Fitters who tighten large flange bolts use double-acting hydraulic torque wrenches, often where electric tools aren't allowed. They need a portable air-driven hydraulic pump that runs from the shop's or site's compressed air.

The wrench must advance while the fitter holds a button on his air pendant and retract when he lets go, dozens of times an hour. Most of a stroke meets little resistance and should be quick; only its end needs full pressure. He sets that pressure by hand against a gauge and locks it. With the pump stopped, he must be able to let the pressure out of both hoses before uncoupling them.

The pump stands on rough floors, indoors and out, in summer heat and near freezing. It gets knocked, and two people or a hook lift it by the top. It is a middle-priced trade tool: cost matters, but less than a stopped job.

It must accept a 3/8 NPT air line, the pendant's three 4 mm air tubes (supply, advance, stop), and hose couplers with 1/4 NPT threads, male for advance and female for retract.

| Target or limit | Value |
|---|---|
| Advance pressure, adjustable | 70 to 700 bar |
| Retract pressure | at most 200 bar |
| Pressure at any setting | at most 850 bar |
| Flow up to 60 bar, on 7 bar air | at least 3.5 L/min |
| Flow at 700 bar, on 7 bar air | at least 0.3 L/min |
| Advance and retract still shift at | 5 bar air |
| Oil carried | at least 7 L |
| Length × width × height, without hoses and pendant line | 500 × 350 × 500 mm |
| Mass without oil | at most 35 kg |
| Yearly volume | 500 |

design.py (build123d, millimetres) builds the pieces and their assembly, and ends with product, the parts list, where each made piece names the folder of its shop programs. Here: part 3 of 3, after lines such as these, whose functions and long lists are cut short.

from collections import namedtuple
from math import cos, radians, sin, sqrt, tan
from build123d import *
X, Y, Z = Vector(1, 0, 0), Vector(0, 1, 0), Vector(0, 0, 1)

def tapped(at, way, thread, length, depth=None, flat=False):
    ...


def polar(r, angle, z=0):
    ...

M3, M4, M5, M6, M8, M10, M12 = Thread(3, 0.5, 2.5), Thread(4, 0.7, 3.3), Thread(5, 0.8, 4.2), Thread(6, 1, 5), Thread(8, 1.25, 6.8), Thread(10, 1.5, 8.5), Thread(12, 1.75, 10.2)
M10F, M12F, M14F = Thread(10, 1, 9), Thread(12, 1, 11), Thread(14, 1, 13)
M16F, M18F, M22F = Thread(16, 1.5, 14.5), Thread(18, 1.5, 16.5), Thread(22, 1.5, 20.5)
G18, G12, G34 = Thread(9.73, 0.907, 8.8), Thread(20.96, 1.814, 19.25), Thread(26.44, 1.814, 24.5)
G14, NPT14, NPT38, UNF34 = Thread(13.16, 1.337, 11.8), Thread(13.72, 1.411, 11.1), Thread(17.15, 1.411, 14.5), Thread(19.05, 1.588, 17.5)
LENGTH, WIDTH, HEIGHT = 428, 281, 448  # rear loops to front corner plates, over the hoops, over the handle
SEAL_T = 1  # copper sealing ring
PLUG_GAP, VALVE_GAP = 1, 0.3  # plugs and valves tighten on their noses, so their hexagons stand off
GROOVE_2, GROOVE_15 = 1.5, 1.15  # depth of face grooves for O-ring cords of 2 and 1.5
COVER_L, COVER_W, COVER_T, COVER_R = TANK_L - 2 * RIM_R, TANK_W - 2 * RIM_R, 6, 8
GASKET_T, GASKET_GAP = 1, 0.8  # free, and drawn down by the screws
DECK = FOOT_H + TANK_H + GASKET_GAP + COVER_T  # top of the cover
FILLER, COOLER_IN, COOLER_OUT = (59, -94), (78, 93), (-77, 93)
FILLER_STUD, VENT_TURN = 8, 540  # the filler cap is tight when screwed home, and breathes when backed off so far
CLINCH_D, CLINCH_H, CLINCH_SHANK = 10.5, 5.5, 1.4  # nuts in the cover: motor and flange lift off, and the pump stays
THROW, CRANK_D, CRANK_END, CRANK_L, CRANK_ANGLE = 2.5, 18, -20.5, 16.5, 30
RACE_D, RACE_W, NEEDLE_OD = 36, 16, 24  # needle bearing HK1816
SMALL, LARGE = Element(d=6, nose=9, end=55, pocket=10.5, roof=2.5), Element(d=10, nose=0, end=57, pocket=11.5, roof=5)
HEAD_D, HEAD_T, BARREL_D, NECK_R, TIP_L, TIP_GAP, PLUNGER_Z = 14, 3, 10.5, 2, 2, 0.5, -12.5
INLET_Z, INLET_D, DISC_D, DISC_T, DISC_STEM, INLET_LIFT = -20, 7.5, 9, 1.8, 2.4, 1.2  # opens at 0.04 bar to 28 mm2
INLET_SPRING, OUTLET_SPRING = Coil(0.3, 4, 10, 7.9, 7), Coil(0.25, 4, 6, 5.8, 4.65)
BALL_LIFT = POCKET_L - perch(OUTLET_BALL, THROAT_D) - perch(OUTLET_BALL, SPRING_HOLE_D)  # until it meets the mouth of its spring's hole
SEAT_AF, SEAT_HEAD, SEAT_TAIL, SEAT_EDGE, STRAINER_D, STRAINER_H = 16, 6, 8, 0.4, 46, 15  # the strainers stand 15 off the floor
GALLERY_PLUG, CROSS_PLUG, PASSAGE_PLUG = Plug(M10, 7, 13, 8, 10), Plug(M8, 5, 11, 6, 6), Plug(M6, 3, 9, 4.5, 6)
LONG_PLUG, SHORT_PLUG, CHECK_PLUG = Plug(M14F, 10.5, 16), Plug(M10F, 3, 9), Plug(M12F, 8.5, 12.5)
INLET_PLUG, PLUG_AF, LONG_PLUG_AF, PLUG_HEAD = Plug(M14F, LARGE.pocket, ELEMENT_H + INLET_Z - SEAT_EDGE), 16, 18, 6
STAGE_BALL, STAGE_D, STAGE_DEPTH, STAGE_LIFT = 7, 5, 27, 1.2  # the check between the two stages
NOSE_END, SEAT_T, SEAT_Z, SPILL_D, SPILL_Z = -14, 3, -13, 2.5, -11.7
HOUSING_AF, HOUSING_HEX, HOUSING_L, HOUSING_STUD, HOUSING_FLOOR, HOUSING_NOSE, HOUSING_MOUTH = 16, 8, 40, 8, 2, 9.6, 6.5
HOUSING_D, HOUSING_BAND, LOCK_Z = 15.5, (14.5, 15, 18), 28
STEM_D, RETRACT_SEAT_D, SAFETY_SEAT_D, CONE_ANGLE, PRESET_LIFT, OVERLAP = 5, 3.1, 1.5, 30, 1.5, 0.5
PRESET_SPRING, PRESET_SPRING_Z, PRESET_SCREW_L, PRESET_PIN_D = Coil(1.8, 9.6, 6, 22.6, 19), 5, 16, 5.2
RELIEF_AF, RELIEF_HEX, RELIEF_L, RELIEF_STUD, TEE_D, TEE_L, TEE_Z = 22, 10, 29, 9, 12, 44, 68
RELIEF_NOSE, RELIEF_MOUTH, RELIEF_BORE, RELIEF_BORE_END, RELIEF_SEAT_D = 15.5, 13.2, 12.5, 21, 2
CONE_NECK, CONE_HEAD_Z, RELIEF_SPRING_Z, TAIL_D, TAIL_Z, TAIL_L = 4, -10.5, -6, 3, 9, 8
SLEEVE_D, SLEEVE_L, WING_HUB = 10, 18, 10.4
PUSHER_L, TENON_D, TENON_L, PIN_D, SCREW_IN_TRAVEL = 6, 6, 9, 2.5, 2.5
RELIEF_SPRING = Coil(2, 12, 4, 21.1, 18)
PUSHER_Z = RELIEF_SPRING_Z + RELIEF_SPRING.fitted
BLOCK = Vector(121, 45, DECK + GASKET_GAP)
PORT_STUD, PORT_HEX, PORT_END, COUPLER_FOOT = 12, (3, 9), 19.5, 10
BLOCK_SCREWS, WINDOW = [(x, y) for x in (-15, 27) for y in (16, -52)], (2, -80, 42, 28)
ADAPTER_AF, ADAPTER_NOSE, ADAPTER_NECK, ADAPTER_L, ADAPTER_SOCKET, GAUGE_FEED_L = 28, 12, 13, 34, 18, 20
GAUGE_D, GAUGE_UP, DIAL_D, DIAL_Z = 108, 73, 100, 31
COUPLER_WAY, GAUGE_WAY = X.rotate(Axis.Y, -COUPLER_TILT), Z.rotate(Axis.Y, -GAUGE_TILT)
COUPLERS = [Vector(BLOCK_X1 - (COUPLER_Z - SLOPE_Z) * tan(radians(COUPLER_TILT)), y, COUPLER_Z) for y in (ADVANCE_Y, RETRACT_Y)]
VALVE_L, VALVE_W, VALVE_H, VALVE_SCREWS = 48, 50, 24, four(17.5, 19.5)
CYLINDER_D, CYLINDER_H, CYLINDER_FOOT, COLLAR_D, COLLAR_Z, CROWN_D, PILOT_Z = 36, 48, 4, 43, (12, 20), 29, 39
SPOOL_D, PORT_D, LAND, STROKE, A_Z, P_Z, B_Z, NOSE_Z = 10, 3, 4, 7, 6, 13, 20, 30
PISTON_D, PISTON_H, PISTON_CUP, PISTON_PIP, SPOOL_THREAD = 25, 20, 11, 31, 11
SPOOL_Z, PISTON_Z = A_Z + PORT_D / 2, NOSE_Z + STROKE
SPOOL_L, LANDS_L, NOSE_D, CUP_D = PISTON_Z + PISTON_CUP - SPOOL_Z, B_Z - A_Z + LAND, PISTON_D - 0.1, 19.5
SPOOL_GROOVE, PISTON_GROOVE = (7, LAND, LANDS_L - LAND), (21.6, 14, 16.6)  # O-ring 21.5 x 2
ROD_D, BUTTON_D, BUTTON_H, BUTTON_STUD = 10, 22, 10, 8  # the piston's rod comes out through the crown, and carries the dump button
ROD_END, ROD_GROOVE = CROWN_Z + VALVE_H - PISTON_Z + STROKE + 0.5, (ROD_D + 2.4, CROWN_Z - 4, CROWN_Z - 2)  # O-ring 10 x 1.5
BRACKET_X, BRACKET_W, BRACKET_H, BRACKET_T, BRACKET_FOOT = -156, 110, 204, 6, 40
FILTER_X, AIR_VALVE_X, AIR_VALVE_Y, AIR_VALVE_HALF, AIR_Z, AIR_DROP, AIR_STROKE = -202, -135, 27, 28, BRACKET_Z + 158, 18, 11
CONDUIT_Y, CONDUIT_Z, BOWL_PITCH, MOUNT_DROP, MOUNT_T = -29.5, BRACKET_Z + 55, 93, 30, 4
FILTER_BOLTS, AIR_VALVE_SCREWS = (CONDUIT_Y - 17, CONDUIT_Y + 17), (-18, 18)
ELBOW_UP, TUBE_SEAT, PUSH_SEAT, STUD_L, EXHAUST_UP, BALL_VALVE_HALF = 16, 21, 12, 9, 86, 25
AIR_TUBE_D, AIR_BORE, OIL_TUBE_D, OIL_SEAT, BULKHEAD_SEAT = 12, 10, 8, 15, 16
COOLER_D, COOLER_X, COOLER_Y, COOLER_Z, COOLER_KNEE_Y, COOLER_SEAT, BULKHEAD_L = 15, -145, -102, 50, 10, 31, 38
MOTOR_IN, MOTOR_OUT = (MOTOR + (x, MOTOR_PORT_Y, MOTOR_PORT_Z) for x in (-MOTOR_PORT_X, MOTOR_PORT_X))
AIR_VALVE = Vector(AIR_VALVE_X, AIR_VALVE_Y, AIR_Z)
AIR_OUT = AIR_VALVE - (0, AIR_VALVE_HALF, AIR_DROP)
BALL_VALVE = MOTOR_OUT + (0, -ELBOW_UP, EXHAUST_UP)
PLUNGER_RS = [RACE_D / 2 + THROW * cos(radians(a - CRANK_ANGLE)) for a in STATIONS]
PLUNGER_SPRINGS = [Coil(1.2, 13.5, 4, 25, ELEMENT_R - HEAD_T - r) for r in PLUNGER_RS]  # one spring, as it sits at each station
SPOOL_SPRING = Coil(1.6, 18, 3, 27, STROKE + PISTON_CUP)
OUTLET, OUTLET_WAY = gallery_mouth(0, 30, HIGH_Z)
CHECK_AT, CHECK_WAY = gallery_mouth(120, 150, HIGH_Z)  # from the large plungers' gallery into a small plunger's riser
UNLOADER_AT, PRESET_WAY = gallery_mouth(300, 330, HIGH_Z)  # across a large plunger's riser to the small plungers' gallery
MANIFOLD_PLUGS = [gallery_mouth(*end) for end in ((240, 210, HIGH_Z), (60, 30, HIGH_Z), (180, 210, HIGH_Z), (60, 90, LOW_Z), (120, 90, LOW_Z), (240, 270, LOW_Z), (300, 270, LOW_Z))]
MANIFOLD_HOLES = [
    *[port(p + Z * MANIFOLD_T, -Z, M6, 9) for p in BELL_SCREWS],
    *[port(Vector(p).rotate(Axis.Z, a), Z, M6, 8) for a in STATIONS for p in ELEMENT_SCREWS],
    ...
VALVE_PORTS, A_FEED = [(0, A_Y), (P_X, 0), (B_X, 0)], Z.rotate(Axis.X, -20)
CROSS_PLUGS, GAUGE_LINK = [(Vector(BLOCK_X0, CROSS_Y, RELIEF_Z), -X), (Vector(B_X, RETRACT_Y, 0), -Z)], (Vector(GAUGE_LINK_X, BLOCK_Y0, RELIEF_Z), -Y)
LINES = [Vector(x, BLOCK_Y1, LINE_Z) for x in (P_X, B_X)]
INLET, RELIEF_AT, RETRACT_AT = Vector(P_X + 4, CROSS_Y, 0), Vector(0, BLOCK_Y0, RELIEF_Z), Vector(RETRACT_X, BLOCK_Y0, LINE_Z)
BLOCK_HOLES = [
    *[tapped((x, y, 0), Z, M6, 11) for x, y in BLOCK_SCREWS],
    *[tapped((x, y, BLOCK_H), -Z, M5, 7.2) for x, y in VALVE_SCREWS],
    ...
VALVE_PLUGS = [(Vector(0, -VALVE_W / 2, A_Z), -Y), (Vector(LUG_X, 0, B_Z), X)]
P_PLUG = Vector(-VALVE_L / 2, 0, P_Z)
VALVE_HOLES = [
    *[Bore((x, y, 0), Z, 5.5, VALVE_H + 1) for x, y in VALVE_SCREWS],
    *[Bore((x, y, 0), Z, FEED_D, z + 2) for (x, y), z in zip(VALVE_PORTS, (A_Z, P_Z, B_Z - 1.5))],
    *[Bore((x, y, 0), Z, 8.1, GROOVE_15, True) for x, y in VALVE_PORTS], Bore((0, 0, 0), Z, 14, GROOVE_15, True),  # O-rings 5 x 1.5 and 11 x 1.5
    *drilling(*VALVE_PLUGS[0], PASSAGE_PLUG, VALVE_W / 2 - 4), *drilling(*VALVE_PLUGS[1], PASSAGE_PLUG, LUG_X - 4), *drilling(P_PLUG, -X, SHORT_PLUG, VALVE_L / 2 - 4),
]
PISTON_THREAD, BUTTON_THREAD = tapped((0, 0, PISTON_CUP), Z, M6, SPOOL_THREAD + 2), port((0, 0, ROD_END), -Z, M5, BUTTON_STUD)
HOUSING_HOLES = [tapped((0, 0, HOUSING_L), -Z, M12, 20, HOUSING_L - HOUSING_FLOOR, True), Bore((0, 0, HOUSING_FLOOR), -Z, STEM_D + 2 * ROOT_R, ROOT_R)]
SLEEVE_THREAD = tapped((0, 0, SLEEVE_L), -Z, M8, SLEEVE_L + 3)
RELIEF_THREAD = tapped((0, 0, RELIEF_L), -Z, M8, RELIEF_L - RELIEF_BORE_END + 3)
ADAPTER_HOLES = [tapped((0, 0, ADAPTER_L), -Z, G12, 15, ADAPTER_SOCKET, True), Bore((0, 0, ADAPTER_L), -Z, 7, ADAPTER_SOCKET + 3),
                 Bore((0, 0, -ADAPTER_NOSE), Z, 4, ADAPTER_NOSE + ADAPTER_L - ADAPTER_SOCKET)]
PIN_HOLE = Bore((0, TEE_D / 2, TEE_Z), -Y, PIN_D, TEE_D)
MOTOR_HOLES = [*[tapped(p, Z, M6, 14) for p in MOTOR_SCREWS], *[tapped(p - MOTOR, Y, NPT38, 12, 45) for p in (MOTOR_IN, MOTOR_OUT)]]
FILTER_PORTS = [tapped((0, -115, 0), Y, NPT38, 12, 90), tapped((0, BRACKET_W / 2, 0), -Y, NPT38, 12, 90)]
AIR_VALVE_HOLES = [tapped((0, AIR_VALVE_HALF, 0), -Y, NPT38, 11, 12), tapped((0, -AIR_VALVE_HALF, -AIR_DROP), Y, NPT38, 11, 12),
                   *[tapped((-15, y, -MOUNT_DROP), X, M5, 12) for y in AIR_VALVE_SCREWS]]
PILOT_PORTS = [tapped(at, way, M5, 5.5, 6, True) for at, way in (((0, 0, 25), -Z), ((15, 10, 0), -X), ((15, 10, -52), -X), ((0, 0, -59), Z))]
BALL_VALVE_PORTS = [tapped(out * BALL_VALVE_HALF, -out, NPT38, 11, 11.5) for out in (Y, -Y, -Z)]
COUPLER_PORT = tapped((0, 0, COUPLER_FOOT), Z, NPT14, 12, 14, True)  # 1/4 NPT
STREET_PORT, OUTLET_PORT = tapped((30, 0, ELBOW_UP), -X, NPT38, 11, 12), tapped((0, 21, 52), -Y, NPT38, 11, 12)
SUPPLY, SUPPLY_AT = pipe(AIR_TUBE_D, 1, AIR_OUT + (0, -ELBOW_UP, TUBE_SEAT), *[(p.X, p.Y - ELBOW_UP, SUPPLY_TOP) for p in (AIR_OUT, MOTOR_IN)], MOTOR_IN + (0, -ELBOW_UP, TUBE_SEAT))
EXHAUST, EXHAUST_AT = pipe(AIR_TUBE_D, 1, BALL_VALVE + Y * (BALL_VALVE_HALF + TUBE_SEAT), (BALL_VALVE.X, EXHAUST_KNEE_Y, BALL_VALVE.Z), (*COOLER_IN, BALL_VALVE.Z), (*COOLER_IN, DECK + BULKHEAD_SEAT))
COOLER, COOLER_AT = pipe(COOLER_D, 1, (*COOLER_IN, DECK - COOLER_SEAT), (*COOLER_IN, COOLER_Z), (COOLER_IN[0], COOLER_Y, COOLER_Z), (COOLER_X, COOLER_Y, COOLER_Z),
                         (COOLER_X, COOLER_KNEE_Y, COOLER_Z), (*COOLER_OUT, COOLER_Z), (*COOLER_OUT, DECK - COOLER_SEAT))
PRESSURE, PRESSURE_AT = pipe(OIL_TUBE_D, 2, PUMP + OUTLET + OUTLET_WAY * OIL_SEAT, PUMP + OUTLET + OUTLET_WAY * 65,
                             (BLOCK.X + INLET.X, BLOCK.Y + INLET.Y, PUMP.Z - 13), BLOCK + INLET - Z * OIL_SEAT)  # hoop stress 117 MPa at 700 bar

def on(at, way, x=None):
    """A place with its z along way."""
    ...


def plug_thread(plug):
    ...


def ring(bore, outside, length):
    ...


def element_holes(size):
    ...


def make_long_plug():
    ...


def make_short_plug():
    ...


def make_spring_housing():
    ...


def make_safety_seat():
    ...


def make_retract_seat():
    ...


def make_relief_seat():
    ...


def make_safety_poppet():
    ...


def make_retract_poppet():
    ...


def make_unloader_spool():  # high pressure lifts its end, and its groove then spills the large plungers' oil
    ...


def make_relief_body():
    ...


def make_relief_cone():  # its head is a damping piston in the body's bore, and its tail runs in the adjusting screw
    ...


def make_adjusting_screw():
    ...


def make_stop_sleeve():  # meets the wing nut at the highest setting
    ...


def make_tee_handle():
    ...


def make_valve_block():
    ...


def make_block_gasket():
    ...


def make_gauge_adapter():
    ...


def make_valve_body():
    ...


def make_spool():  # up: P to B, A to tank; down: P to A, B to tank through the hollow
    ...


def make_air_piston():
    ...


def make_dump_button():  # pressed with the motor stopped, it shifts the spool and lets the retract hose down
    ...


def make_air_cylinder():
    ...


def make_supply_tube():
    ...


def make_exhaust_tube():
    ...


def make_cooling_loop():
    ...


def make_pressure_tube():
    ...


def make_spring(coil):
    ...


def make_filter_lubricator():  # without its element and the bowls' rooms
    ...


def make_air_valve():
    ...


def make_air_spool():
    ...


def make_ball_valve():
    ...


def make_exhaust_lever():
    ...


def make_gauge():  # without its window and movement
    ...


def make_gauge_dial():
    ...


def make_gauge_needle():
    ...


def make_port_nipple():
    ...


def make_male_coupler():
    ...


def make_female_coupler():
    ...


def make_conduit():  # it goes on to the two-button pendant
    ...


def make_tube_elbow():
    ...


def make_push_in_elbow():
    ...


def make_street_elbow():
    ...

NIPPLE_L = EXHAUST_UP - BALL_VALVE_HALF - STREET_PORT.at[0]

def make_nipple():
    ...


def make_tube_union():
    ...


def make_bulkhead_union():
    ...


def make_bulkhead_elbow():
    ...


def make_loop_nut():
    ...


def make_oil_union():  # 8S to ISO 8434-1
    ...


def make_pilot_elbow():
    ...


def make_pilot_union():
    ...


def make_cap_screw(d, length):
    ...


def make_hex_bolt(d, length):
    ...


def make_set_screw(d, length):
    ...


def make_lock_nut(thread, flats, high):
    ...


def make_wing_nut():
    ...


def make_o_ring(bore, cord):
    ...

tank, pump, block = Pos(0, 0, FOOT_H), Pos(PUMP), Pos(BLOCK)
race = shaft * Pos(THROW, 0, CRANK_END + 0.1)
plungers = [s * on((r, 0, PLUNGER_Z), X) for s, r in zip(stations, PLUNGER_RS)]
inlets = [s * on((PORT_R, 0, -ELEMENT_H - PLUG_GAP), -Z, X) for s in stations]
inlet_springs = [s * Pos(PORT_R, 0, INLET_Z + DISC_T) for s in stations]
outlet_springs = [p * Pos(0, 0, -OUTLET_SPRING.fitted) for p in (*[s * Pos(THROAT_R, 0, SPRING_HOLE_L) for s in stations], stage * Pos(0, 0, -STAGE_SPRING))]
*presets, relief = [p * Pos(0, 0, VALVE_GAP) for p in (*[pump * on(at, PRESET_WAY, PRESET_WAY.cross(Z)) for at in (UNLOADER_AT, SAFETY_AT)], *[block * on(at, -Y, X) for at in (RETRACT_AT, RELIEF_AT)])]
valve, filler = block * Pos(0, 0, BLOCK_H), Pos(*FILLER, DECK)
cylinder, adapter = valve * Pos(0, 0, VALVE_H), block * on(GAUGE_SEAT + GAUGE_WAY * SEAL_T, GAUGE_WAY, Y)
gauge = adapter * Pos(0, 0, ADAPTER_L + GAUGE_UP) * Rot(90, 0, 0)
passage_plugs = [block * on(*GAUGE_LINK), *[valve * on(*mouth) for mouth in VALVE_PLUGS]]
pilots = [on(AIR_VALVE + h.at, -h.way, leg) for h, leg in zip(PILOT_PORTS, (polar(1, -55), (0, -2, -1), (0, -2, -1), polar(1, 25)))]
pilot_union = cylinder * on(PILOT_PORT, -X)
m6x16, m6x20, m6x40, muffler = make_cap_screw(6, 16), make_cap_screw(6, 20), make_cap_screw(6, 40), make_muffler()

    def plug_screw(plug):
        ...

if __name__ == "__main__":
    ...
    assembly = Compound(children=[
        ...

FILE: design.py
        *[p * plug_screw(PASSAGE_PLUG) for p in passage_plugs],  # Passage plug
        *[block * on(at + Y * PLUG_GAP, Y, X) * make_long_plug() for at in LINES],  # Long plug
        valve * on(P_PLUG - X * PLUG_GAP, -X, Y) * make_short_plug(),  # Short plug-1
        *[p * make_spring_housing() for p in presets],  # Spring housing
        *[p * Pos(0, 0, PRESET_SPRING_Z) * make_spring(PRESET_SPRING) for p in presets],  # Preset spring
        *[p * Pos(0, 0, HOUSING_L) * make_set_screw(M12.d, PRESET_SCREW_L) for p in presets],  # Preset screw
        *[p * on((0, M12.d / 2 + 3, LOCK_Z), Y) * make_set_screw(3, 3) for p in presets],  # Lock screw
        *[p * Pos(0, 0, NOSE_END - SEAT_T - GROOVE_15 / 2) * make_o_ring(4, 1.5) for p in (*presets[1:], relief)],  # Seat O-ring
        presets[1] * make_safety_seat(),  # Safety seat-1
        presets[2] * make_retract_seat(),  # Retract seat-1
        presets[2] * Pos(0, 0, -GROOVE_15 / 2) * make_o_ring(M12F.d, 1.5),  # Retract O-ring-1
        presets[0] * make_unloader_spool(),  # Unloader spool-1
        presets[1] * make_safety_poppet(),  # Safety poppet-1
        presets[2] * make_retract_poppet(),  # Retract poppet-1
        *[p * make_oil_union() for p in (pump * on(OUTLET, OUTLET_WAY), block * on(INLET, -Z, Y))],  # Oil union
        PRESSURE_AT * make_pressure_tube(),  # Pressure tube-1

        block * make_valve_block(),  # Valve block-1
        block * Pos(0, 0, -(GASKET_GAP + GASKET_T) / 2) * make_block_gasket(),  # Block gasket-1
        *[block * on((*p, -GASKET_GAP - COVER_T), -Z) * m6x16 for p in BLOCK_SCREWS],  # Block screw
        *[block * on(at, COUPLER_WAY, Y) * make_port_nipple() for at in COUPLERS],  # Port nipple
        block * on(COUPLERS[0], COUPLER_WAY, Y) * make_male_coupler(),  # Male coupler-1
        block * on(COUPLERS[1], COUPLER_WAY, Y) * make_female_coupler(),  # Female coupler-1
        adapter * make_gauge_adapter(),  # Gauge adapter-1
        adapter * Pos(0, 0, -SEAL_T) * ring(12.2, 15.5, SEAL_T),  # Port washer-1
        adapter * Pos(0, 0, ADAPTER_L - ADAPTER_SOCKET) * ring(6.2, 17.5, 2),  # Gauge washer-1
        gauge * make_gauge(),  # Gauge-1
        gauge * make_gauge_dial(),  # Gauge dial-1
        gauge * make_gauge_needle(),  # Gauge needle-1
        relief * make_relief_body(),  # Relief body-1
        relief * Pos(0, 0, -GROOVE_15 / 2) * make_o_ring(M18F.d, 1.5),  # Relief O-ring-1
        relief * make_relief_seat(),  # Relief seat-1
        relief * make_relief_cone(),  # Relief cone-1
        relief * Pos(0, 0, RELIEF_SPRING_Z) * make_spring(RELIEF_SPRING),  # Relief spring-1
        relief * make_adjusting_screw(),  # Adjusting screw-1
        relief * Pos(0, 0, PUSHER_Z + PUSHER_L / 2) * make_o_ring(10, 1.5),  # Pusher O-ring-1
        relief * Pos(0, 0, RELIEF_L) * make_wing_nut(),  # Wing nut-1
        relief * Pos(0, 0, RELIEF_L + WING_HUB + SCREW_IN_TRAVEL) * make_stop_sleeve(),  # Stop sleeve-1
        relief * on((0, 0, TEE_Z), -X, Z) * make_tee_handle(),  # Tee handle-1
        relief * on(PIN_HOLE.at, PIN_HOLE.way) * ring(1.5, PIN_D + 0.04, TEE_D),  # Handle pin-1
        valve * make_valve_body(),  # Valve body-1
        *[valve * Pos(*p, GROOVE_15 / 2) * make_o_ring(5, 1.5) for p in VALVE_PORTS],  # Port O-ring
        valve * Pos(0, 0, GROOVE_15 / 2) * make_o_ring(11, 1.5),  # Return O-ring-1
        valve * Pos(0, 0, SPOOL_Z) * make_spool(),  # Spool-1
        valve * Pos(0, 0, NOSE_Z) * make_spring(SPOOL_SPRING),  # Spool spring-1
        valve * Pos(0, 0, PISTON_Z) * make_air_piston(),  # Air piston-1
        valve * Pos(0, 0, PISTON_Z + sum(PISTON_GROOVE[1:]) / 2) * make_o_ring(21.5, 2),  # Piston O-ring-1
        valve * Pos(0, 0, PISTON_Z + ROD_END) * make_dump_button(),  # Dump button-1
        cylinder * make_air_cylinder(),  # Air cylinder-1
        cylinder * Pos(0, 0, sum(ROD_GROOVE[1:]) / 2) * make_o_ring(ROD_D, 1.5),  # Rod O-ring-1
        cylinder * Pos(0, 0, GROOVE_2 / 2) * make_o_ring(26, 2),  # Cylinder O-ring-1
        *[cylinder * Pos(*p, CYLINDER_FOOT) * ring(5.3, 10, 1) for p in VALVE_SCREWS],  # Valve washer
        *[cylinder * Pos(*p, CYLINDER_FOOT + 1) * make_cap_screw(5, 35) for p in VALVE_SCREWS],  # Valve screw
        pilot_union * make_pilot_union(),  # Pilot union-1

        Pos(FILTER_X, 0, AIR_Z) * make_filter_lubricator(),  # Filter lubricator-1
        *[on((BRACKET_X - MOUNT_T, y, AIR_Z - MOUNT_DROP), -X, Z) * make_hex_bolt(6, 10) for y in FILTER_BOLTS],  # Filter bolt
        Pos(AIR_VALVE) * make_air_valve(),  # Air valve-1
        Pos(AIR_VALVE) * make_air_spool(),  # Air spool-1
        *[on((BRACKET_X, AIR_VALVE_Y + y, AIR_Z - MOUNT_DROP), -X) * make_cap_screw(5, 16) for y in AIR_VALVE_SCREWS],  # Air valve screw
        *[on((x, BRACKET_W / 2, AIR_Z), Y, leg) * make_push_in_elbow() for x, leg in ((FILTER_X, X), (AIR_VALVE_X, -X))],  # Push-in elbow
        on((FILTER_X + PUSH_SEAT, BRACKET_W / 2 + ELBOW_UP, AIR_Z), X) * ring(AIR_BORE, AIR_TUBE_D, AIR_VALVE_X - FILTER_X - 2 * PUSH_SEAT),  # Link tube-1
        *[p * make_pilot_elbow() for p in pilots],  # Pilot elbow
        on((BRACKET_X, CONDUIT_Y, CONDUIT_Z), -X, Z) * make_conduit(),  # Conduit-1
        on((BRACKET_X + BRACKET_T, CONDUIT_Y, CONDUIT_Z), X, Y) * make_lock_nut(M16F, 20, 6),  # Gland nut-1
        *[on(p, -Y, Z) * make_tube_elbow() for p in (AIR_OUT, MOTOR_IN)],  # Tube elbow
        SUPPLY_AT * make_supply_tube(),  # Supply tube-1
        on(MOTOR_OUT, -Y, Z) * make_street_elbow(),  # Street elbow-1
        on(BALL_VALVE - Z * BALL_VALVE_HALF, -Z, Y) * make_nipple(),  # Nipple-1
        Pos(BALL_VALVE) * make_ball_valve(),  # Ball valve-1
        Pos(BALL_VALVE) * make_exhaust_lever(),  # Exhaust lever-1
        on(BALL_VALVE + Y * BALL_VALVE_HALF, Y, Z) * make_tube_union(),  # Tube union-1
        EXHAUST_AT * make_exhaust_tube(),  # Exhaust tube-1
        on((*COOLER_IN, DECK), Z, Y) * make_bulkhead_union(),  # Bulkhead union-1
        COOLER_AT * make_cooling_loop(),  # Cooling loop-1
        Pos(*COOLER_OUT, DECK) * make_bulkhead_elbow(),  # Bulkhead elbow-1
        *[on((*p, DECK - COVER_T), -Z, X) * make_lock_nut(M22F, 30, 7) for p in (COOLER_IN, COOLER_OUT)],  # Bulkhead nut
        *[Pos(*p, DECK - BULKHEAD_L) * make_loop_nut() for p in (COOLER_IN, COOLER_OUT)],  # Loop nut
        on(BALL_VALVE - Y * BALL_VALVE_HALF, -Y, Z) * muffler,  # Muffler-1
        Pos(*COOLER_OUT, DECK) * on(OUTLET_PORT.at, Y, Z) * muffler,  # Muffler-2
    ])

    def female(*bores):
        return [{"male": False, "d": h.thread.d, "pitch": h.thread.pitch, "from": h.at, "to": Vector(h.at) + h.way * h.tapped} for h in bores if h.thread]

    def male(thread, z0, z1=0):
        return [{"male": True, "d": thread.d, "pitch": thread.pitch, "from": Z * z1, "to": Z * z0}]

    def made(material, finish, *names, **more):
        return {name: {"folder": name.lower().replace(" ", "_"), "material": material, "finish": finish, **more} for name in names}

    def unit(name, material, finish, threads=(), **more):
        return {"bought": name, "material": material, "finish": finish, "threads": threads, **more}

    def copies(name, *numbers):
        return [f"{name}-{k}" for k in numbers]

    def every(name, count):
        return copies(name, *range(1, count + 1))

    def axis(place):
        return Plane(place).z_dir

    def along(place, z):
        return place.position + axis(place) * z

    def put(way, travel, *steps):
        return [{"put": [s] if isinstance(s, str) else s, "from": way, "travel": travel} for s in steps]

    def group(name, first, *steps):
        return {"group": name, "steps": [{"put": [first] if isinstance(first, str) else first}, *steps]}

    def plugging(name, mouths, first=1):
        return [step for n, (_, out) in enumerate(mouths, first) for step in put(out, 25, f"{name} ball-{n}", f"{name} plug-{n}")]

    def joint(name, kind, place, span=None, base="frame", **more):
        return {"name": name, "type": kind, "on": base, "moves": name, "at": place.position, "axis": axis(place), **({"range": span} if span else {}), **more}

    def spring(copy, place, z, coil, near, far):
        return {"copy": copy, "from": [near, along(place, z)], "to": [far, along(place, z + coil.fitted)]}

    def pilot_end(k):
        leg = Plane(pilots[k]).x_dir
        return along(pilots[k], 11) + leg * 8, leg

    def pilot_tube(*points):
        return {"d": 4, "finish": "#3b6fb5 plastic", "through": [["frame", at, Vector(way).normalized()] for at, way in points]}

    def pendant_line(angle, splay):
        at = Vector(BRACKET_X, CONDUIT_Y, CONDUIT_Z) + (Y * 2.5).rotate(Axis.X, angle)
        return (at + X * 14, -X), (at - X * 143, -X), (at + (-184 + abs(splay), splay, splay), (-30, splay, splay))

    # 42CrMo4 with no hardening step is bought quenched and tempered
    ALLOY, BEARING_STEEL, CASE_STEEL, FREE_STEEL = "alloy steel 42CrMo4", "bearing steel 100Cr6", "case-hardening steel 16MnCr5", "free-cutting steel 11SMnPb30"
    MOTOR_UNIT, GAUGE_UNIT = "vane air motor 1.8 kW 3000 rpm 7 bar, IEC 71 B14", "pressure gauge 100 mm 1000 bar G1/2, liquid filled"
    AIR_UNIT, BALL_UNIT, GLASS_UNIT = "double-pilot air valve 3/8 NPT 10 bar", "three-way ball valve 3/8 NPT with lever", "oil sight glass G1/2"
    BRASS, STEEL = ("brass", "nickel"), ("steel", "zinc steel")
    sizes = [("Small", "Large")[k % 2] + " {}-" + str(k // 2 + 1) for k in range(6)]
    plunger_springs = [f"Plunger spring {n}" for n in ("short-1", "short-2", "middle-1", "long-1", "long-2", "middle-2")]
    checks = {  # the moving copy, its lift, and the copy that ends it
        **{f"inlet {k}": (f"Inlet poppet-{k}", min(element.roof - DISC_T, INLET_LIFT), size.format("piston block")) for k, (element, size) in enumerate(zip((SMALL, LARGE) * 3, sizes), 1)},
        **{f"outlet {k}": (f"Outlet ball-{k}", BALL_LIFT, "Manifold-1") for k in range(1, 7)}, "outlet 7": ("Stage ball-1", STAGE_LIFT, "Check plug-1")}
    poppets = {"unloader": "Unloader spool-1", "safety relief": "Safety poppet-1", "retract relief": "Retract poppet-1"}
    turn_in, turn_out = (360 * mm / M8.pitch for mm in (SCREW_IN_TRAVEL, RELIEF_BORE_END - PUSHER_Z - PUSHER_L))
    pumping = {name: checks[name][1] for name in ("inlet 1", "outlet 1")}

    product = {
        "name": "Air-driven hydraulic torque wrench pump",
        "yearly": 500,
        "pieces": {
            **made("aluminium A356", "light grey paint", "Tank"),
            **made("rubber NBR", "black rubber", "Tank gasket", "Block gasket"),
            **made("aluminium 6061-T6", "anodised aluminium", "Cover", "Motor flange", "Air cylinder"),
            **made("aluminium 6061-T6", "aluminium", "Bearing housing"),
            **made("aluminium 6061-T6", "aluminium", "Air piston", threads=female(PISTON_THREAD, BUTTON_THREAD)),
            **made("mild steel S235", "dark grey paint", "Hoop", "Handle", "Corner plate", "Gusset", "Bracket", "Bracket foot"),
            **made("structural steel S355", "dark grey paint", "Rear loop", "Front guard"),
            **made("mild steel S235", "steel", "Counterweight"),
            **made(ALLOY, "steel", "Manifold", threads=female(*MANIFOLD_HOLES)),
            **made(CASE_STEEL, "steel", "Small piston block", "Large piston block", threads=female(*element_holes(SMALL))),
            **made(ALLOY, "nickel", "Valve block", threads=female(*BLOCK_HOLES)),
            **made(ALLOY, "nickel", "Valve body", threads=female(*VALVE_HOLES)),
            **made(CASE_STEEL, "steel", "Inlet seat", threads=male(M14F, -plug_thread(INLET_PLUG)) + male(G14, SEAT_HEAD + SEAT_TAIL, SEAT_HEAD)),
            **made(ALLOY, "steel", "Check plug", threads=male(M12F, -plug_thread(CHECK_PLUG))),
            **made(ALLOY, "zinc steel", "Long plug", threads=male(M14F, -plug_thread(LONG_PLUG))),
            **made(ALLOY, "zinc steel", "Short plug", threads=male(M10F, -plug_thread(SHORT_PLUG))),
            **made(ALLOY, "zinc steel", "Gauge adapter", threads=male(M12F, -ADAPTER_NOSE) + female(*ADAPTER_HOLES)),
            **made(CASE_STEEL, "steel", "Eccentric shaft"),
            **made(CASE_STEEL, "steel", "Spool", threads=male(M6, SPOOL_L + SPOOL_THREAD, SPOOL_L)),
            **made(BEARING_STEEL, "steel", "Cam race", "Small plunger", "Large plunger", "Unloader spool", "Safety poppet", "Retract poppet", "Relief cone"),
            **made(BEARING_STEEL, "steel", "Inlet poppet", "Safety seat", "Retract seat", "Relief seat"),
            **made(FREE_STEEL, "zinc steel", "Dump button", threads=male(M5, -BUTTON_STUD)),
            **made(FREE_STEEL, "zinc steel", "Tee handle"),
            **made(FREE_STEEL, "zinc steel", "Spring housing", threads=male(M12F, -HOUSING_STUD) + female(*HOUSING_HOLES)),
            **made(FREE_STEEL, "zinc steel", "Relief body", threads=male(M18F, -RELIEF_STUD) + female(RELIEF_THREAD)),
            **made(FREE_STEEL, "zinc steel", "Stop sleeve", threads=female(SLEEVE_THREAD._replace(tapped=SLEEVE_L))),
            **made(ALLOY, "zinc steel", "Adjusting screw", threads=male(M8, PUSHER_Z + PUSHER_L, TEE_Z - TEE_D / 2)),
            **made("stainless steel 304", "stainless steel", "Supply tube", "Exhaust tube"),
            **made("structural steel S355", "steel", "Pressure tube"),
            **made("copper", "copper", "Cooling loop"),
            **made("spring steel", "steel", "Plunger spring short", "Plunger spring middle", "Plunger spring long"),  # one spring, named by how it sits
            **made("spring steel", "steel", "Inlet spring", "Outlet spring", "Preset spring", "Relief spring", "Spool spring"),
            # cap screws are class 12.9; bearings C3, the upper one sealed; O-rings NBR, 90 Shore where they hold 700 bar
            **{name: {"bought": size} for name, size in {
                "Cover screw": "ISO4762 M6x16", "Plate screw": "ISO4762 M6x20", "Motor screw": "ISO4762 M6x20", "Block screw": "ISO4762 M6x16", "Housing screw": "ISO10642 M6x40",
                "Piston block screw": "ISO4762 M6x40", "Weight screw": "ISO4762 M4x12", "Valve screw": "ISO4762 M5x35", "Valve washer": "ISO7089 M5", "Air valve screw": "ISO4762 M5x16",
                "Flange bolt": "ISO4017 M8x30", "Filter bolt": "ISO4017 M6x10", "Wing nut": "DIN315 M8", "Preset screw": "ISO4026 M12x16", "Dowel": "ISO2338 5x10",
                "Lower outer ring": "BEARING 6005", "Lower inner ring": "BEARING 6005", "Upper outer ring": "BEARING 6805", "Upper inner ring": "BEARING 6805",
                "Gallery plug": "ISO4026 M10x10", "Gallery ball": "BALL 8", "Cross plug": "ISO4026 M8x6", "Cross ball": "BALL 6", "Passage plug": "ISO4026 M6x6", "Passage ball": "BALL 4.5",
                "Stage ball": "BALL 7", "Outlet ball": "BALL 6", "Inner flange O-ring": "ORING 56x2", "Outer flange O-ring": "ORING 160x1.5", "Outlet O-ring": "ORING 12x1.5",
                "Seat O-ring": "ORING 4x1.5", "Retract O-ring": "ORING 12x1.5", "Relief O-ring": "ORING 18x1.5", "Rod O-ring": "ORING 10x1.5",
                "Pusher O-ring": "ORING 10x1.5", "Port O-ring": "ORING 5x1.5", "Return O-ring": "ORING 11x1.5", "Piston O-ring": "ORING 21.5x2", "Cylinder O-ring": "ORING 26x2"}.items()},
            **{f"{name} washer": unit(f"copper sealing ring {size}", "copper", "copper") for name, size in (("Flange", "8x16x1.5"), ("Port", "12x15.5x1"), ("Gauge", "6.2x17.5x2"))},
            "Clinch nut": unit("self-clinching nut M8", *STEEL, female(tapped((0, 0, CLINCH_H), -Z, M8, CLINCH_H + CLINCH_SHANK))),
            "Lock screw": unit("set screw M3x3 with brass tip", *STEEL, male(M3, -3)),
            "Key": unit("parallel key DIN 6885 A 5x5x16", "steel", "steel"),
            "Needle bearing": unit("needle bearing HK1816", BEARING_STEEL, "steel"),
            "Handle pin": unit("spring pin ISO 8752 2.5x12", "spring steel", "blackened steel"),  # drawn as fitted, without its slit
            "Strainer": unit("suction strainer G1/4, 46x15, 100 micron mesh", "stainless steel 304", "stainless steel", female(tapped((0, 0, 0), Z, G14, SEAT_TAIL))),
            "Foot": unit("rubber foot 20x12 with M6 stud", "rubber NBR", "black rubber", male(M6, 8)),
            "Sight glass": unit(GLASS_UNIT, "aluminium", "aluminium", male(G12, -9)),
            "Sight window": unit(GLASS_UNIT, "glass", "clear"),
            "Drain plug": unit("magnetic drain plug 3/4-16 UNF with flat NBR seal", *STEEL, male(UNF34, -10)),
            "Filler cap": unit("filler cap G3/4 with NBR seal and closable vent", "PA6", "black plastic", male(G34, -FILLER_STUD)),
            "Air motor": unit(MOTOR_UNIT, "cast iron", "grey paint", female(*MOTOR_HOLES), grams=3200),
            "Motor rotor": unit(MOTOR_UNIT, "steel", "steel", grams=800),
            "Filter lubricator": unit("air filter and lubricator 3/8 NPT 10 bar, metal bowls", "aluminium", "aluminium", female(*FILTER_PORTS), grams=950),
            "Air valve": unit(AIR_UNIT, "aluminium", "aluminium", female(*AIR_VALVE_HOLES, *PILOT_PORTS)),
            "Air spool": unit(AIR_UNIT, "stainless steel 304", "stainless steel"),
            "Ball valve": unit(BALL_UNIT, *BRASS, female(*BALL_VALVE_PORTS)),
            "Exhaust lever": unit(BALL_UNIT, *STEEL),
            "Muffler": unit("air muffler 3/8 NPT", "aluminium", "aluminium", male(NPT38, -STUD_L)),
            "Gauge": unit(GAUGE_UNIT, "stainless steel 316", "stainless steel", [{**male(G12, 0)[0], "from": Y * (8 - GAUGE_UP), "to": Y * (-12 - GAUGE_UP)}], grams=700),
            "Gauge dial": unit(GAUGE_UNIT, "aluminium", "white paint"),
            "Gauge needle": unit(GAUGE_UNIT, "aluminium", "black paint"),
            "Port nipple": unit("hexagon nipple G1/4 with NBR seal to 1/4 NPT, 700 bar", *STEEL, male(G14, -PORT_STUD) + male(NPT14, PORT_END, PORT_HEX[1])),
            "Male coupler": unit("male hydraulic coupler 1/4 NPT 700 bar", *STEEL, female(COUPLER_PORT)),
            "Female coupler": unit("female hydraulic coupler 1/4 NPT 700 bar", *STEEL, female(COUPLER_PORT)),
            "Oil union": unit("cutting-ring union 8S, G1/4 with NBR seal, 800 bar", *STEEL, male(G14, -PORT_STUD)),
            "Tube elbow": unit("compression elbow 12 mm, 3/8 NPT", *STEEL, male(NPT38, -STUD_L)),
            "Tube union": unit("compression union 12 mm, 3/8 NPT", *STEEL, male(NPT38, -STUD_L)),
            "Push-in elbow": unit("push-in elbow 12 mm, 3/8 NPT", *BRASS, male(NPT38, -STUD_L)),
            "Street elbow": unit("street elbow 3/8 NPT", *BRASS, male(NPT38, -STUD_L) + female(STREET_PORT)),
            "Nipple": unit("hexagon nipple 3/8 NPT", *BRASS, male(NPT38, -STUD_L, 5) + male(NPT38, NIPPLE_L + STUD_L, NIPPLE_L - 5)),
            "Bulkhead union": unit("reducing bulkhead union 12 to 15 mm, M22x1.5, with NBR seal", *STEEL, male(M22F, -BULKHEAD_L)),
            "Bulkhead elbow": unit("bulkhead elbow 15 mm, M22x1.5 to 3/8 NPT, with NBR seal", *STEEL, male(M22F, -BULKHEAD_L) + female(OUTLET_PORT)),
            "Bulkhead nut": unit("bulkhead lock nut M22x1.5", *STEEL, female(tapped((0, 0, 0), Z, M22F, 7))),
            "Loop nut": unit("tube nut 15L M22x1.5 with cutting ring and support sleeve", *STEEL, female(tapped((0, 0, 9), -Z, M22F, 12))),
            "Pilot elbow": unit("push-in elbow 4 mm, M5", *BRASS, male(M5, -4)),
            "Pilot union": unit("push-in union 4 mm, G1/8", *BRASS, male(G18, -6)),
            "Link tube": unit("nylon air tube 12x10", "PA6", "black plastic"),
            "Conduit": unit("corrugated conduit 22 mm with M16 gland", "PA6", "black plastic", male(M16F, -14)),
            "Gland nut": unit("gland lock nut M16x1.5", *BRASS, female(tapped((0, 0, 0), Z, M16F, 6))),
        },
        "bodies": {
            "frame": ["Tank-1"],
            "shaft": ["Eccentric shaft-1", "Motor rotor-1", "Key-1", "Lower inner ring-1", "Upper inner ring-1", "Counterweight-1", *every("Weight screw", 2)],
            "race": ["Cam race-1", "Needle bearing-1"],
            **{f"plunger {k + 1}": [size.format("plunger")] for k, size in enumerate(sizes)},
            **{name: [copy] for name, (copy, _, _) in checks.items()},
            **{name: [copy] for name, copy in poppets.items()},
            "main relief": ["Relief cone-1"],
            "adjuster": ["Adjusting screw-1", "Pusher O-ring-1", "Stop sleeve-1", "Tee handle-1", "Handle pin-1"],
            "lock": ["Wing nut-1"],
            "advance": ["Spool-1", "Air piston-1", "Piston O-ring-1", "Dump button-1"],
            "air": ["Air spool-1"],
            "exhaust": ["Exhaust lever-1"],
            "needle": ["Gauge needle-1"],
            "vent": ["Filler cap-1"],
        },
        "joins": [
            # thread locker holds the fixing screws, the plugs, the spool and button in their piston, and the stop sleeve as set on the test bench,
            # and a polyamide coat seals the preset screws
            *[[f"Hoop-{k}", other, "weld"] for k in (1, 2) for other in ("Handle-1", "Front guard-1", f"Rear loop-{k}")],  # TIG fillets
            *[[a, b, "weld"] for k in range(1, 5) for hoop, plate, gusset in [(f"Hoop-{(k + 1) // 2}", f"Corner plate-{k}", f"Gusset-{k}")]
              for a, b in ((hoop, plate), (gusset, plate), (gusset, hoop))],
            ["Bracket-1", "Bracket foot-1", "weld"],
            ["Lower outer ring-1", "Manifold-1", "press"], ["Lower inner ring-1", "Eccentric shaft-1", "press"], ["Upper outer ring-1", "Bearing housing-1", "press"],
            ["Needle bearing-1", "Cam race-1", "press"], ["Handle pin-1", "Tee handle-1", "press"], ["Handle pin-1", "Adjusting screw-1", "press"],
            *[[dowel, "Manifold-1", "press"] for dowel in every("Dowel", 3)],
            *[[nut, "Cover-1", "press"] for nut in every("Clinch nut", 4)],
            *[[f"{tube}-1", end, "crimp"] for tube, ends in (  # a nut drives a cutting ring into each tube's end, and can be undone
                ("Pressure tube", every("Oil union", 2)), ("Supply tube", every("Tube elbow", 2)), ("Exhaust tube", ("Tube union-1", "Bulkhead union-1")),
                ("Cooling loop", ("Bulkhead union-1", "Bulkhead elbow-1"))) for end in ends],
            *[["Link tube-1", end, "press"] for end in every("Push-in elbow", 2)],  # gripped by toothed collets
        ],
        "joints": [
            joint("shaft", "hinge", pump),
            joint("race", "hinge", race, base="shaft"),
            *[joint(f"plunger {k + 1}", "slide", p, [RACE_D / 2 - THROW - r, RACE_D / 2 + THROW - r]) for k, (p, r) in enumerate(zip(plungers, PLUNGER_RS))],
            *[joint(name, "slide", p, [0, lift], holds_by="load") for p, (name, (_, lift, _)) in zip(inlet_springs + outlet_springs, checks.items())],
            *[joint(name, "slide", p, [0, PRESET_LIFT], holds_by="load") for name, p in zip(poppets, presets)],
            joint("main relief", "slide", relief, [0, PUSHER_Z - TAIL_Z], holds_by="load"),
            joint("adjuster", "screw", relief, [-turn_in, turn_out], pitch=M8.pitch, after={"lock": turn_in}, holds_by=["Wing nut-1", "Relief body-1"]),
            joint("lock", "screw", relief, [0, turn_in], base="adjuster", pitch=M8.pitch),
            joint("advance", "slide", valve * Rot(180, 0, 0), [0, STROKE], holds_by="load"),
            joint("air", "slide", Pos(AIR_VALVE), [0, AIR_STROKE], holds_by=["Air valve-1", "Air spool-1"]),  # pilot air throws it, its seals hold it
            joint("exhaust", "hinge", on(BALL_VALVE, -X), [0, 90], holds_by=["Ball valve-1", "Exhaust lever-1"]),
            joint("needle", "hinge", gauge * Rot(180, 0, 0), [0, 270], holds_by="load"),
            joint("vent", "screw", filler, [0, 360 * FILLER_STUD / G34.pitch], pitch=G34.pitch, comes_out=True),
        ],
        "stops": [
            {"joint": "advance", "at": 0, "between": ["Air piston-1", "Air cylinder-1"]},
            {"joint": "advance", "at": STROKE, "between": ["Air piston-1", "Valve body-1"]},
            {"joint": "unloader", "at": 0, "between": ["Unloader spool-1", "Spring housing-1"]},
            *[{"joint": name, "at": PRESET_LIFT, "between": [copy, f"Preset screw-{k}"]} for k, (name, copy) in enumerate(poppets.items(), 1)],
            *[{"joint": name, "at": lift, "between": [copy, stop]} for name, (copy, lift, stop) in checks.items()],
            {"joint": "main relief", "at": PUSHER_Z - TAIL_Z, "between": ["Relief cone-1", "Adjusting screw-1"]},
            {"joint": "adjuster", "at": -turn_in, "between": ["Wing nut-1", "Relief body-1"]},
            {"joint": "adjuster", "at": turn_out, "between": ["Adjusting screw-1", "Relief body-1"]},
            {"joint": "lock", "at": 0, "between": ["Wing nut-1", "Relief body-1"]},
            {"joint": "lock", "at": turn_in, "between": ["Wing nut-1", "Stop sleeve-1"]},
        ],
        "followers": [{"joint": f"plunger {k + 1}", "between": [size.format("plunger"), "Cam race-1"], "toward": -1} for k, size in enumerate(sizes)],

        "springs": [
            *[spring(plunger_springs[k], plungers[k], HEAD_T, PLUNGER_SPRINGS[k], f"plunger {k + 1}", "frame") for k in range(6)],
            *[spring(f"{kind} spring-{k}", p, 0, coil, f"{kind.lower()} {k}", "frame")
              for kind, coil, places in (("Inlet", INLET_SPRING, inlet_springs), ("Outlet", OUTLET_SPRING, outlet_springs)) for k, p in enumerate(places, 1)],
            *[spring(f"Preset spring-{k + 1}", presets[k], PRESET_SPRING_Z, PRESET_SPRING, name, "frame") for k, name in enumerate(poppets)],
            spring("Relief spring-1", relief, RELIEF_SPRING_Z, RELIEF_SPRING, "main relief", "adjuster"),
            spring("Spool spring-1", valve, NOSE_Z, SPOOL_SPRING, "frame", "advance"),
        ],
        "cables": [
            pilot_tube(pilot_end(0), ((-118, -5, 325), -Z), ((-124, -22, 232), (-1, -1, -4)), *pendant_line(90, 9)),
            pilot_tube(pilot_end(1), ((-96, 0, 258), (0, -1, -2)), ((-118, -24, 216), (-3, -1, -2)), *pendant_line(330, 0)),
            pilot_tube(pilot_end(2), ((-118, -8, 214), (-1, -2, -2)), *pendant_line(210, -9)),
            pilot_tube(pilot_end(3), ((-90, 48, 222), (2, 0.5, -2)), ((-20, 57, 182), X), ((38, 47, 215), Z), ((38, 46, 258), Z), (along(pilot_union, 8), X)),
        ],
        "order": [
            group("cage", "Hoop-1", *put(-Y, 30, "Handle-1", "Hoop-2"), *put(-Z, 40, every("Gusset", 4), every("Corner plate", 4)), *put(-X, 20, every("Rear loop", 2)), *put(X, 20, "Front guard-1")),
            group("air valve", ["Air valve-1", "Air spool-1"], *put(Y, 20, "Push-in elbow-2"), *put(-Y, 20, "Tube elbow-1"),
                  *[put(axis(p), 10, f"Pilot elbow-{n}")[0] for n, p in enumerate(pilots, 1)]),
            group("air unit", "Bracket foot-1", *put(Z, 20, "Bracket-1"), *put(X, 30, "@air valve"), *put(-X, 30, every("Air valve screw", 2))),
            group("filter", "Filter lubricator-1", *put(Y, 20, "Push-in elbow-1"), *put(X, 25, "Link tube-1")),
            *[group(f"element {n}", size.format("piston block"), *put(-Z, 25, f"Inlet spring-{n}", f"Inlet poppet-{n}", f"Inlet seat-{n}"),
                    *put(Z, 15, f"Outlet ball-{n}", f"Outlet O-ring-{n}"), *put(-axis(p), 40, coil, size.format("plunger")))
              for n, (size, p, coil) in enumerate(zip(sizes, plungers, plunger_springs), 1)],
            *[group(name, f"Spring housing-{n}", *put(axis(p), 70, copy, f"Preset spring-{n}", f"Preset screw-{n}"), *put(Plane(p).y_dir, 10, f"Lock screw-{n}"))
              for n, (p, (name, copy)) in enumerate(zip(presets, poppets.items()), 1)],
            group("race", "Cam race-1", *put(Z, 20, "Needle bearing-1")),
            group("housing", "Bearing housing-1", *put(Z, 15, ["Upper outer ring-1", "Upper inner ring-1"])),
            group("pump", "Manifold-1", *put(-Z, 15, every("Dowel", 3)), *plugging("Gallery", MANIFOLD_PLUGS), *put(CHECK_WAY, 35, "Stage ball-1", "Outlet spring-7", "Check plug-1"),
                  *put(PRESET_WAY, 40, "Seat O-ring-1", "Safety seat-1", "@unloader", "@safety relief"), *put(Z, 110, ["Lower outer ring-1", "Lower inner ring-1"], "Eccentric shaft-1"),
                  *put(-Z, 60, "@race", every("Outlet spring", 6), *[f"@element {n}" for n in range(1, 7)], every("Piston block screw", 12), "Counterweight-1", every("Weight screw", 2), every("Strainer", 6)),
                  *put(Z, 60, "@housing"), *put(OUTLET_WAY, 20, "Oil union-1", "Pressure tube-1")),
            group("adjuster", "Adjusting screw-1", *put(Y, 10, "Pusher O-ring-1"), *put(-Y, 90, "Relief body-1", "Wing nut-1", "Stop sleeve-1", "Tee handle-1"), *put(Z, 20, "Handle pin-1"),
                  *put(Y, 30, "Relief spring-1", "Relief cone-1")),
            group("spool", "Air piston-1", *put(Z, 20, "Piston O-ring-1"), *put(-Z, 25, "Spool-1")),
            group("cylinder", "Air cylinder-1", *put(Z, 20, "Rod O-ring-1"), *put(-X, 15, "Pilot union-1")),
            group("valve body", "Valve body-1", *plugging("Passage", VALVE_PLUGS, 2), *put(-X, 15, "Short plug-1"), *put(-Z, 10, every("Port O-ring", 3), "Return O-ring-1")),
            group("valves", "Valve block-1", *plugging("Cross", CROSS_PLUGS), *plugging("Passage", [GAUGE_LINK]), *put(Y, 25, every("Long plug", 2)), *put(-Z, 15, "Oil union-2"),
                  *put(-Y, 25, "Seat O-ring-2", "Retract seat-1", "Retract O-ring-1", "@retract relief"), *put(Z, 60, "@valve body", "Spool spring-1", "Cylinder O-ring-1", "@spool", "@cylinder"),
                  *put(Y, 15, copies("Valve washer", 1, 2)), *put(-Y, 15, copies("Valve washer", 3, 4)), *put(Z, 60, every("Valve screw", 4), "Dump button-1"),
                  *put(GAUGE_WAY, 25, "Port washer-1", "Gauge adapter-1", "Gauge washer-1", ["Gauge-1", "Gauge dial-1", "Gauge needle-1"])),  # the washer is picked to aim the dial
            group("motor", ["Air motor-1", "Motor rotor-1"], *put(polar(1, CRANK_ANGLE), 10, "Key-1"), *put(-Y, 20, "Tube elbow-2", "Street elbow-1"),
                  *put(Z, 20, "Nipple-1", ["Ball valve-1", "Exhaust lever-1"]), *put(Y, 25, "Tube union-1", "Exhaust tube-1")),
            # the front flange bolts are captive under the motor, and hang loose until the drive is on the cover
            group("drive", "Motor flange-1", *put(Z, 40, every("Flange washer", 4), every("Flange bolt", 4), "@motor"), *put(-Z, 30, every("Motor screw", 4), "Inner flange O-ring-1", "Outer flange O-ring-1")),
            group("lid", "Cover-1", *put(-Z, 10, every("Clinch nut", 4)), *put(Z, 60, "Bulkhead union-1", "Bulkhead elbow-1", "Block gasket-1", "@valves"),
                  *put(-Z, 45, every("Bulkhead nut", 2), every("Block screw", 4), "@pump", every("Loop nut", 2)), *put(Z, 60, every("Housing screw", 3), "@drive"), *put(-Z, 130, "Cooling loop-1")),
            {"put": ["Tank-1"]}, *put(-Z, 15, every("Foot", 4)), *put(X, 20, *[[f"Sight glass-{n}", f"Sight window-{n}"] for n in (1, 2)], "Drain plug-1"),
            *put(Z, 130, "Tank gasket-1", "@lid", "Filler cap-1", every("Cover screw", 8), "@air unit", "Supply tube-1"), *put(Z, 280, "@cage"),
            *[{"put": copies("Plate screw", *side), "path": [Z * 27, out * 40]} for side, out in (((1, 2), Y), ((3, 4), -Y), ((5, 8), X), ((6, 7, 9, 10), -X))],
            *put(-X, 25, "Conduit-1"), *put(X, 10, "Gland nut-1"), *put(-X, 150, "@filter"), *put(-X, 10, every("Filter bolt", 2)),
            *put(-Y, 90, "Seat O-ring-3", "Relief seat-1", "Relief O-ring-1", "@adjuster", "Muffler-1"), *put(Y, 20, "Muffler-2"),
            *put(COUPLER_WAY, 60, every("Port nipple", 2), "Male coupler-1", "Female coupler-1"),
        ],
        "show": [
            {"move": {"vent": VENT_TURN, "lock": turn_in}, "seconds": 0.7},
            {"move": {"adjuster": -turn_in}, "seconds": 0.7},
            {"move": {"air": AIR_STROKE, "advance": STROKE}, "seconds": 0.3},
            {"move": {"shaft": 1080, "race": -1080, "needle": 16, "outlet 7": STAGE_LIFT}, "seconds": 1, "steady": True},
            {"move": {"shaft": 2160, "race": -2160, "needle": 195, "outlet 7": 0, "unloader": PRESET_LIFT}, "seconds": 1.5, "steady": True},
            {"move": {"shaft": 2880, "race": -2880, "needle": 48, "advance": 0}, "seconds": 0.7, "steady": True},
            {"move": {"shaft": 3600, "race": -3600, "exhaust": 90, "air": 0}, "seconds": 0.7, "steady": True},
            {"move": {"advance": STROKE, "needle": 0, "unloader": 0}, "seconds": 0.4},  # the dump button
            {"move": {"advance": 0}, "seconds": 0.3},
        ],
        "spec": {
            "size": [None, None, HEIGHT],
            "mates": [["Port nipple-1", "1/4 NPT"], ["Port nipple-2", "1/4 NPT"], ["Filter lubricator-1", "3/8 NPT"]],
            "work": [{"drive": "shaft", "by": "motor", "out": "plunger 1", "travel": 2 * THROW, "newtons": 1980, "rated": 8000}],
            "loads": [{"on": "Handle-1", "newtons": 370, "way": Z}, {"joint": "shaft", "newton_metres": 11.5},
                      *[{"in": copy, "bar": 700} for copy in ("Valve block-1", "Valve body-1", "Manifold-1", "Small piston block-1", "Pressure tube-1")], {"in": "Air cylinder-1", "bar": 7}],
            "flows": [
                *[{"of": "oil", "bar": bar, "in": along(inlets[0], 0), "out": BLOCK + at + COUPLER_WAY * 40, "open": {**pumping, "advance": a}, "shut": {**pumping, "advance": STROKE - a}}
                  for at, bar, a in zip(COUPLERS, (700, 180), (STROKE, 0))],
                {"of": "air", "bar": 7, "in": (FILTER_X, -110, AIR_Z), "out": (COOLER_OUT[0], COOLER_OUT[1] + 30, DECK + 52), "open": {"air": AIR_STROKE}, "shut": {"air": 0}},
            ],
        },
    }
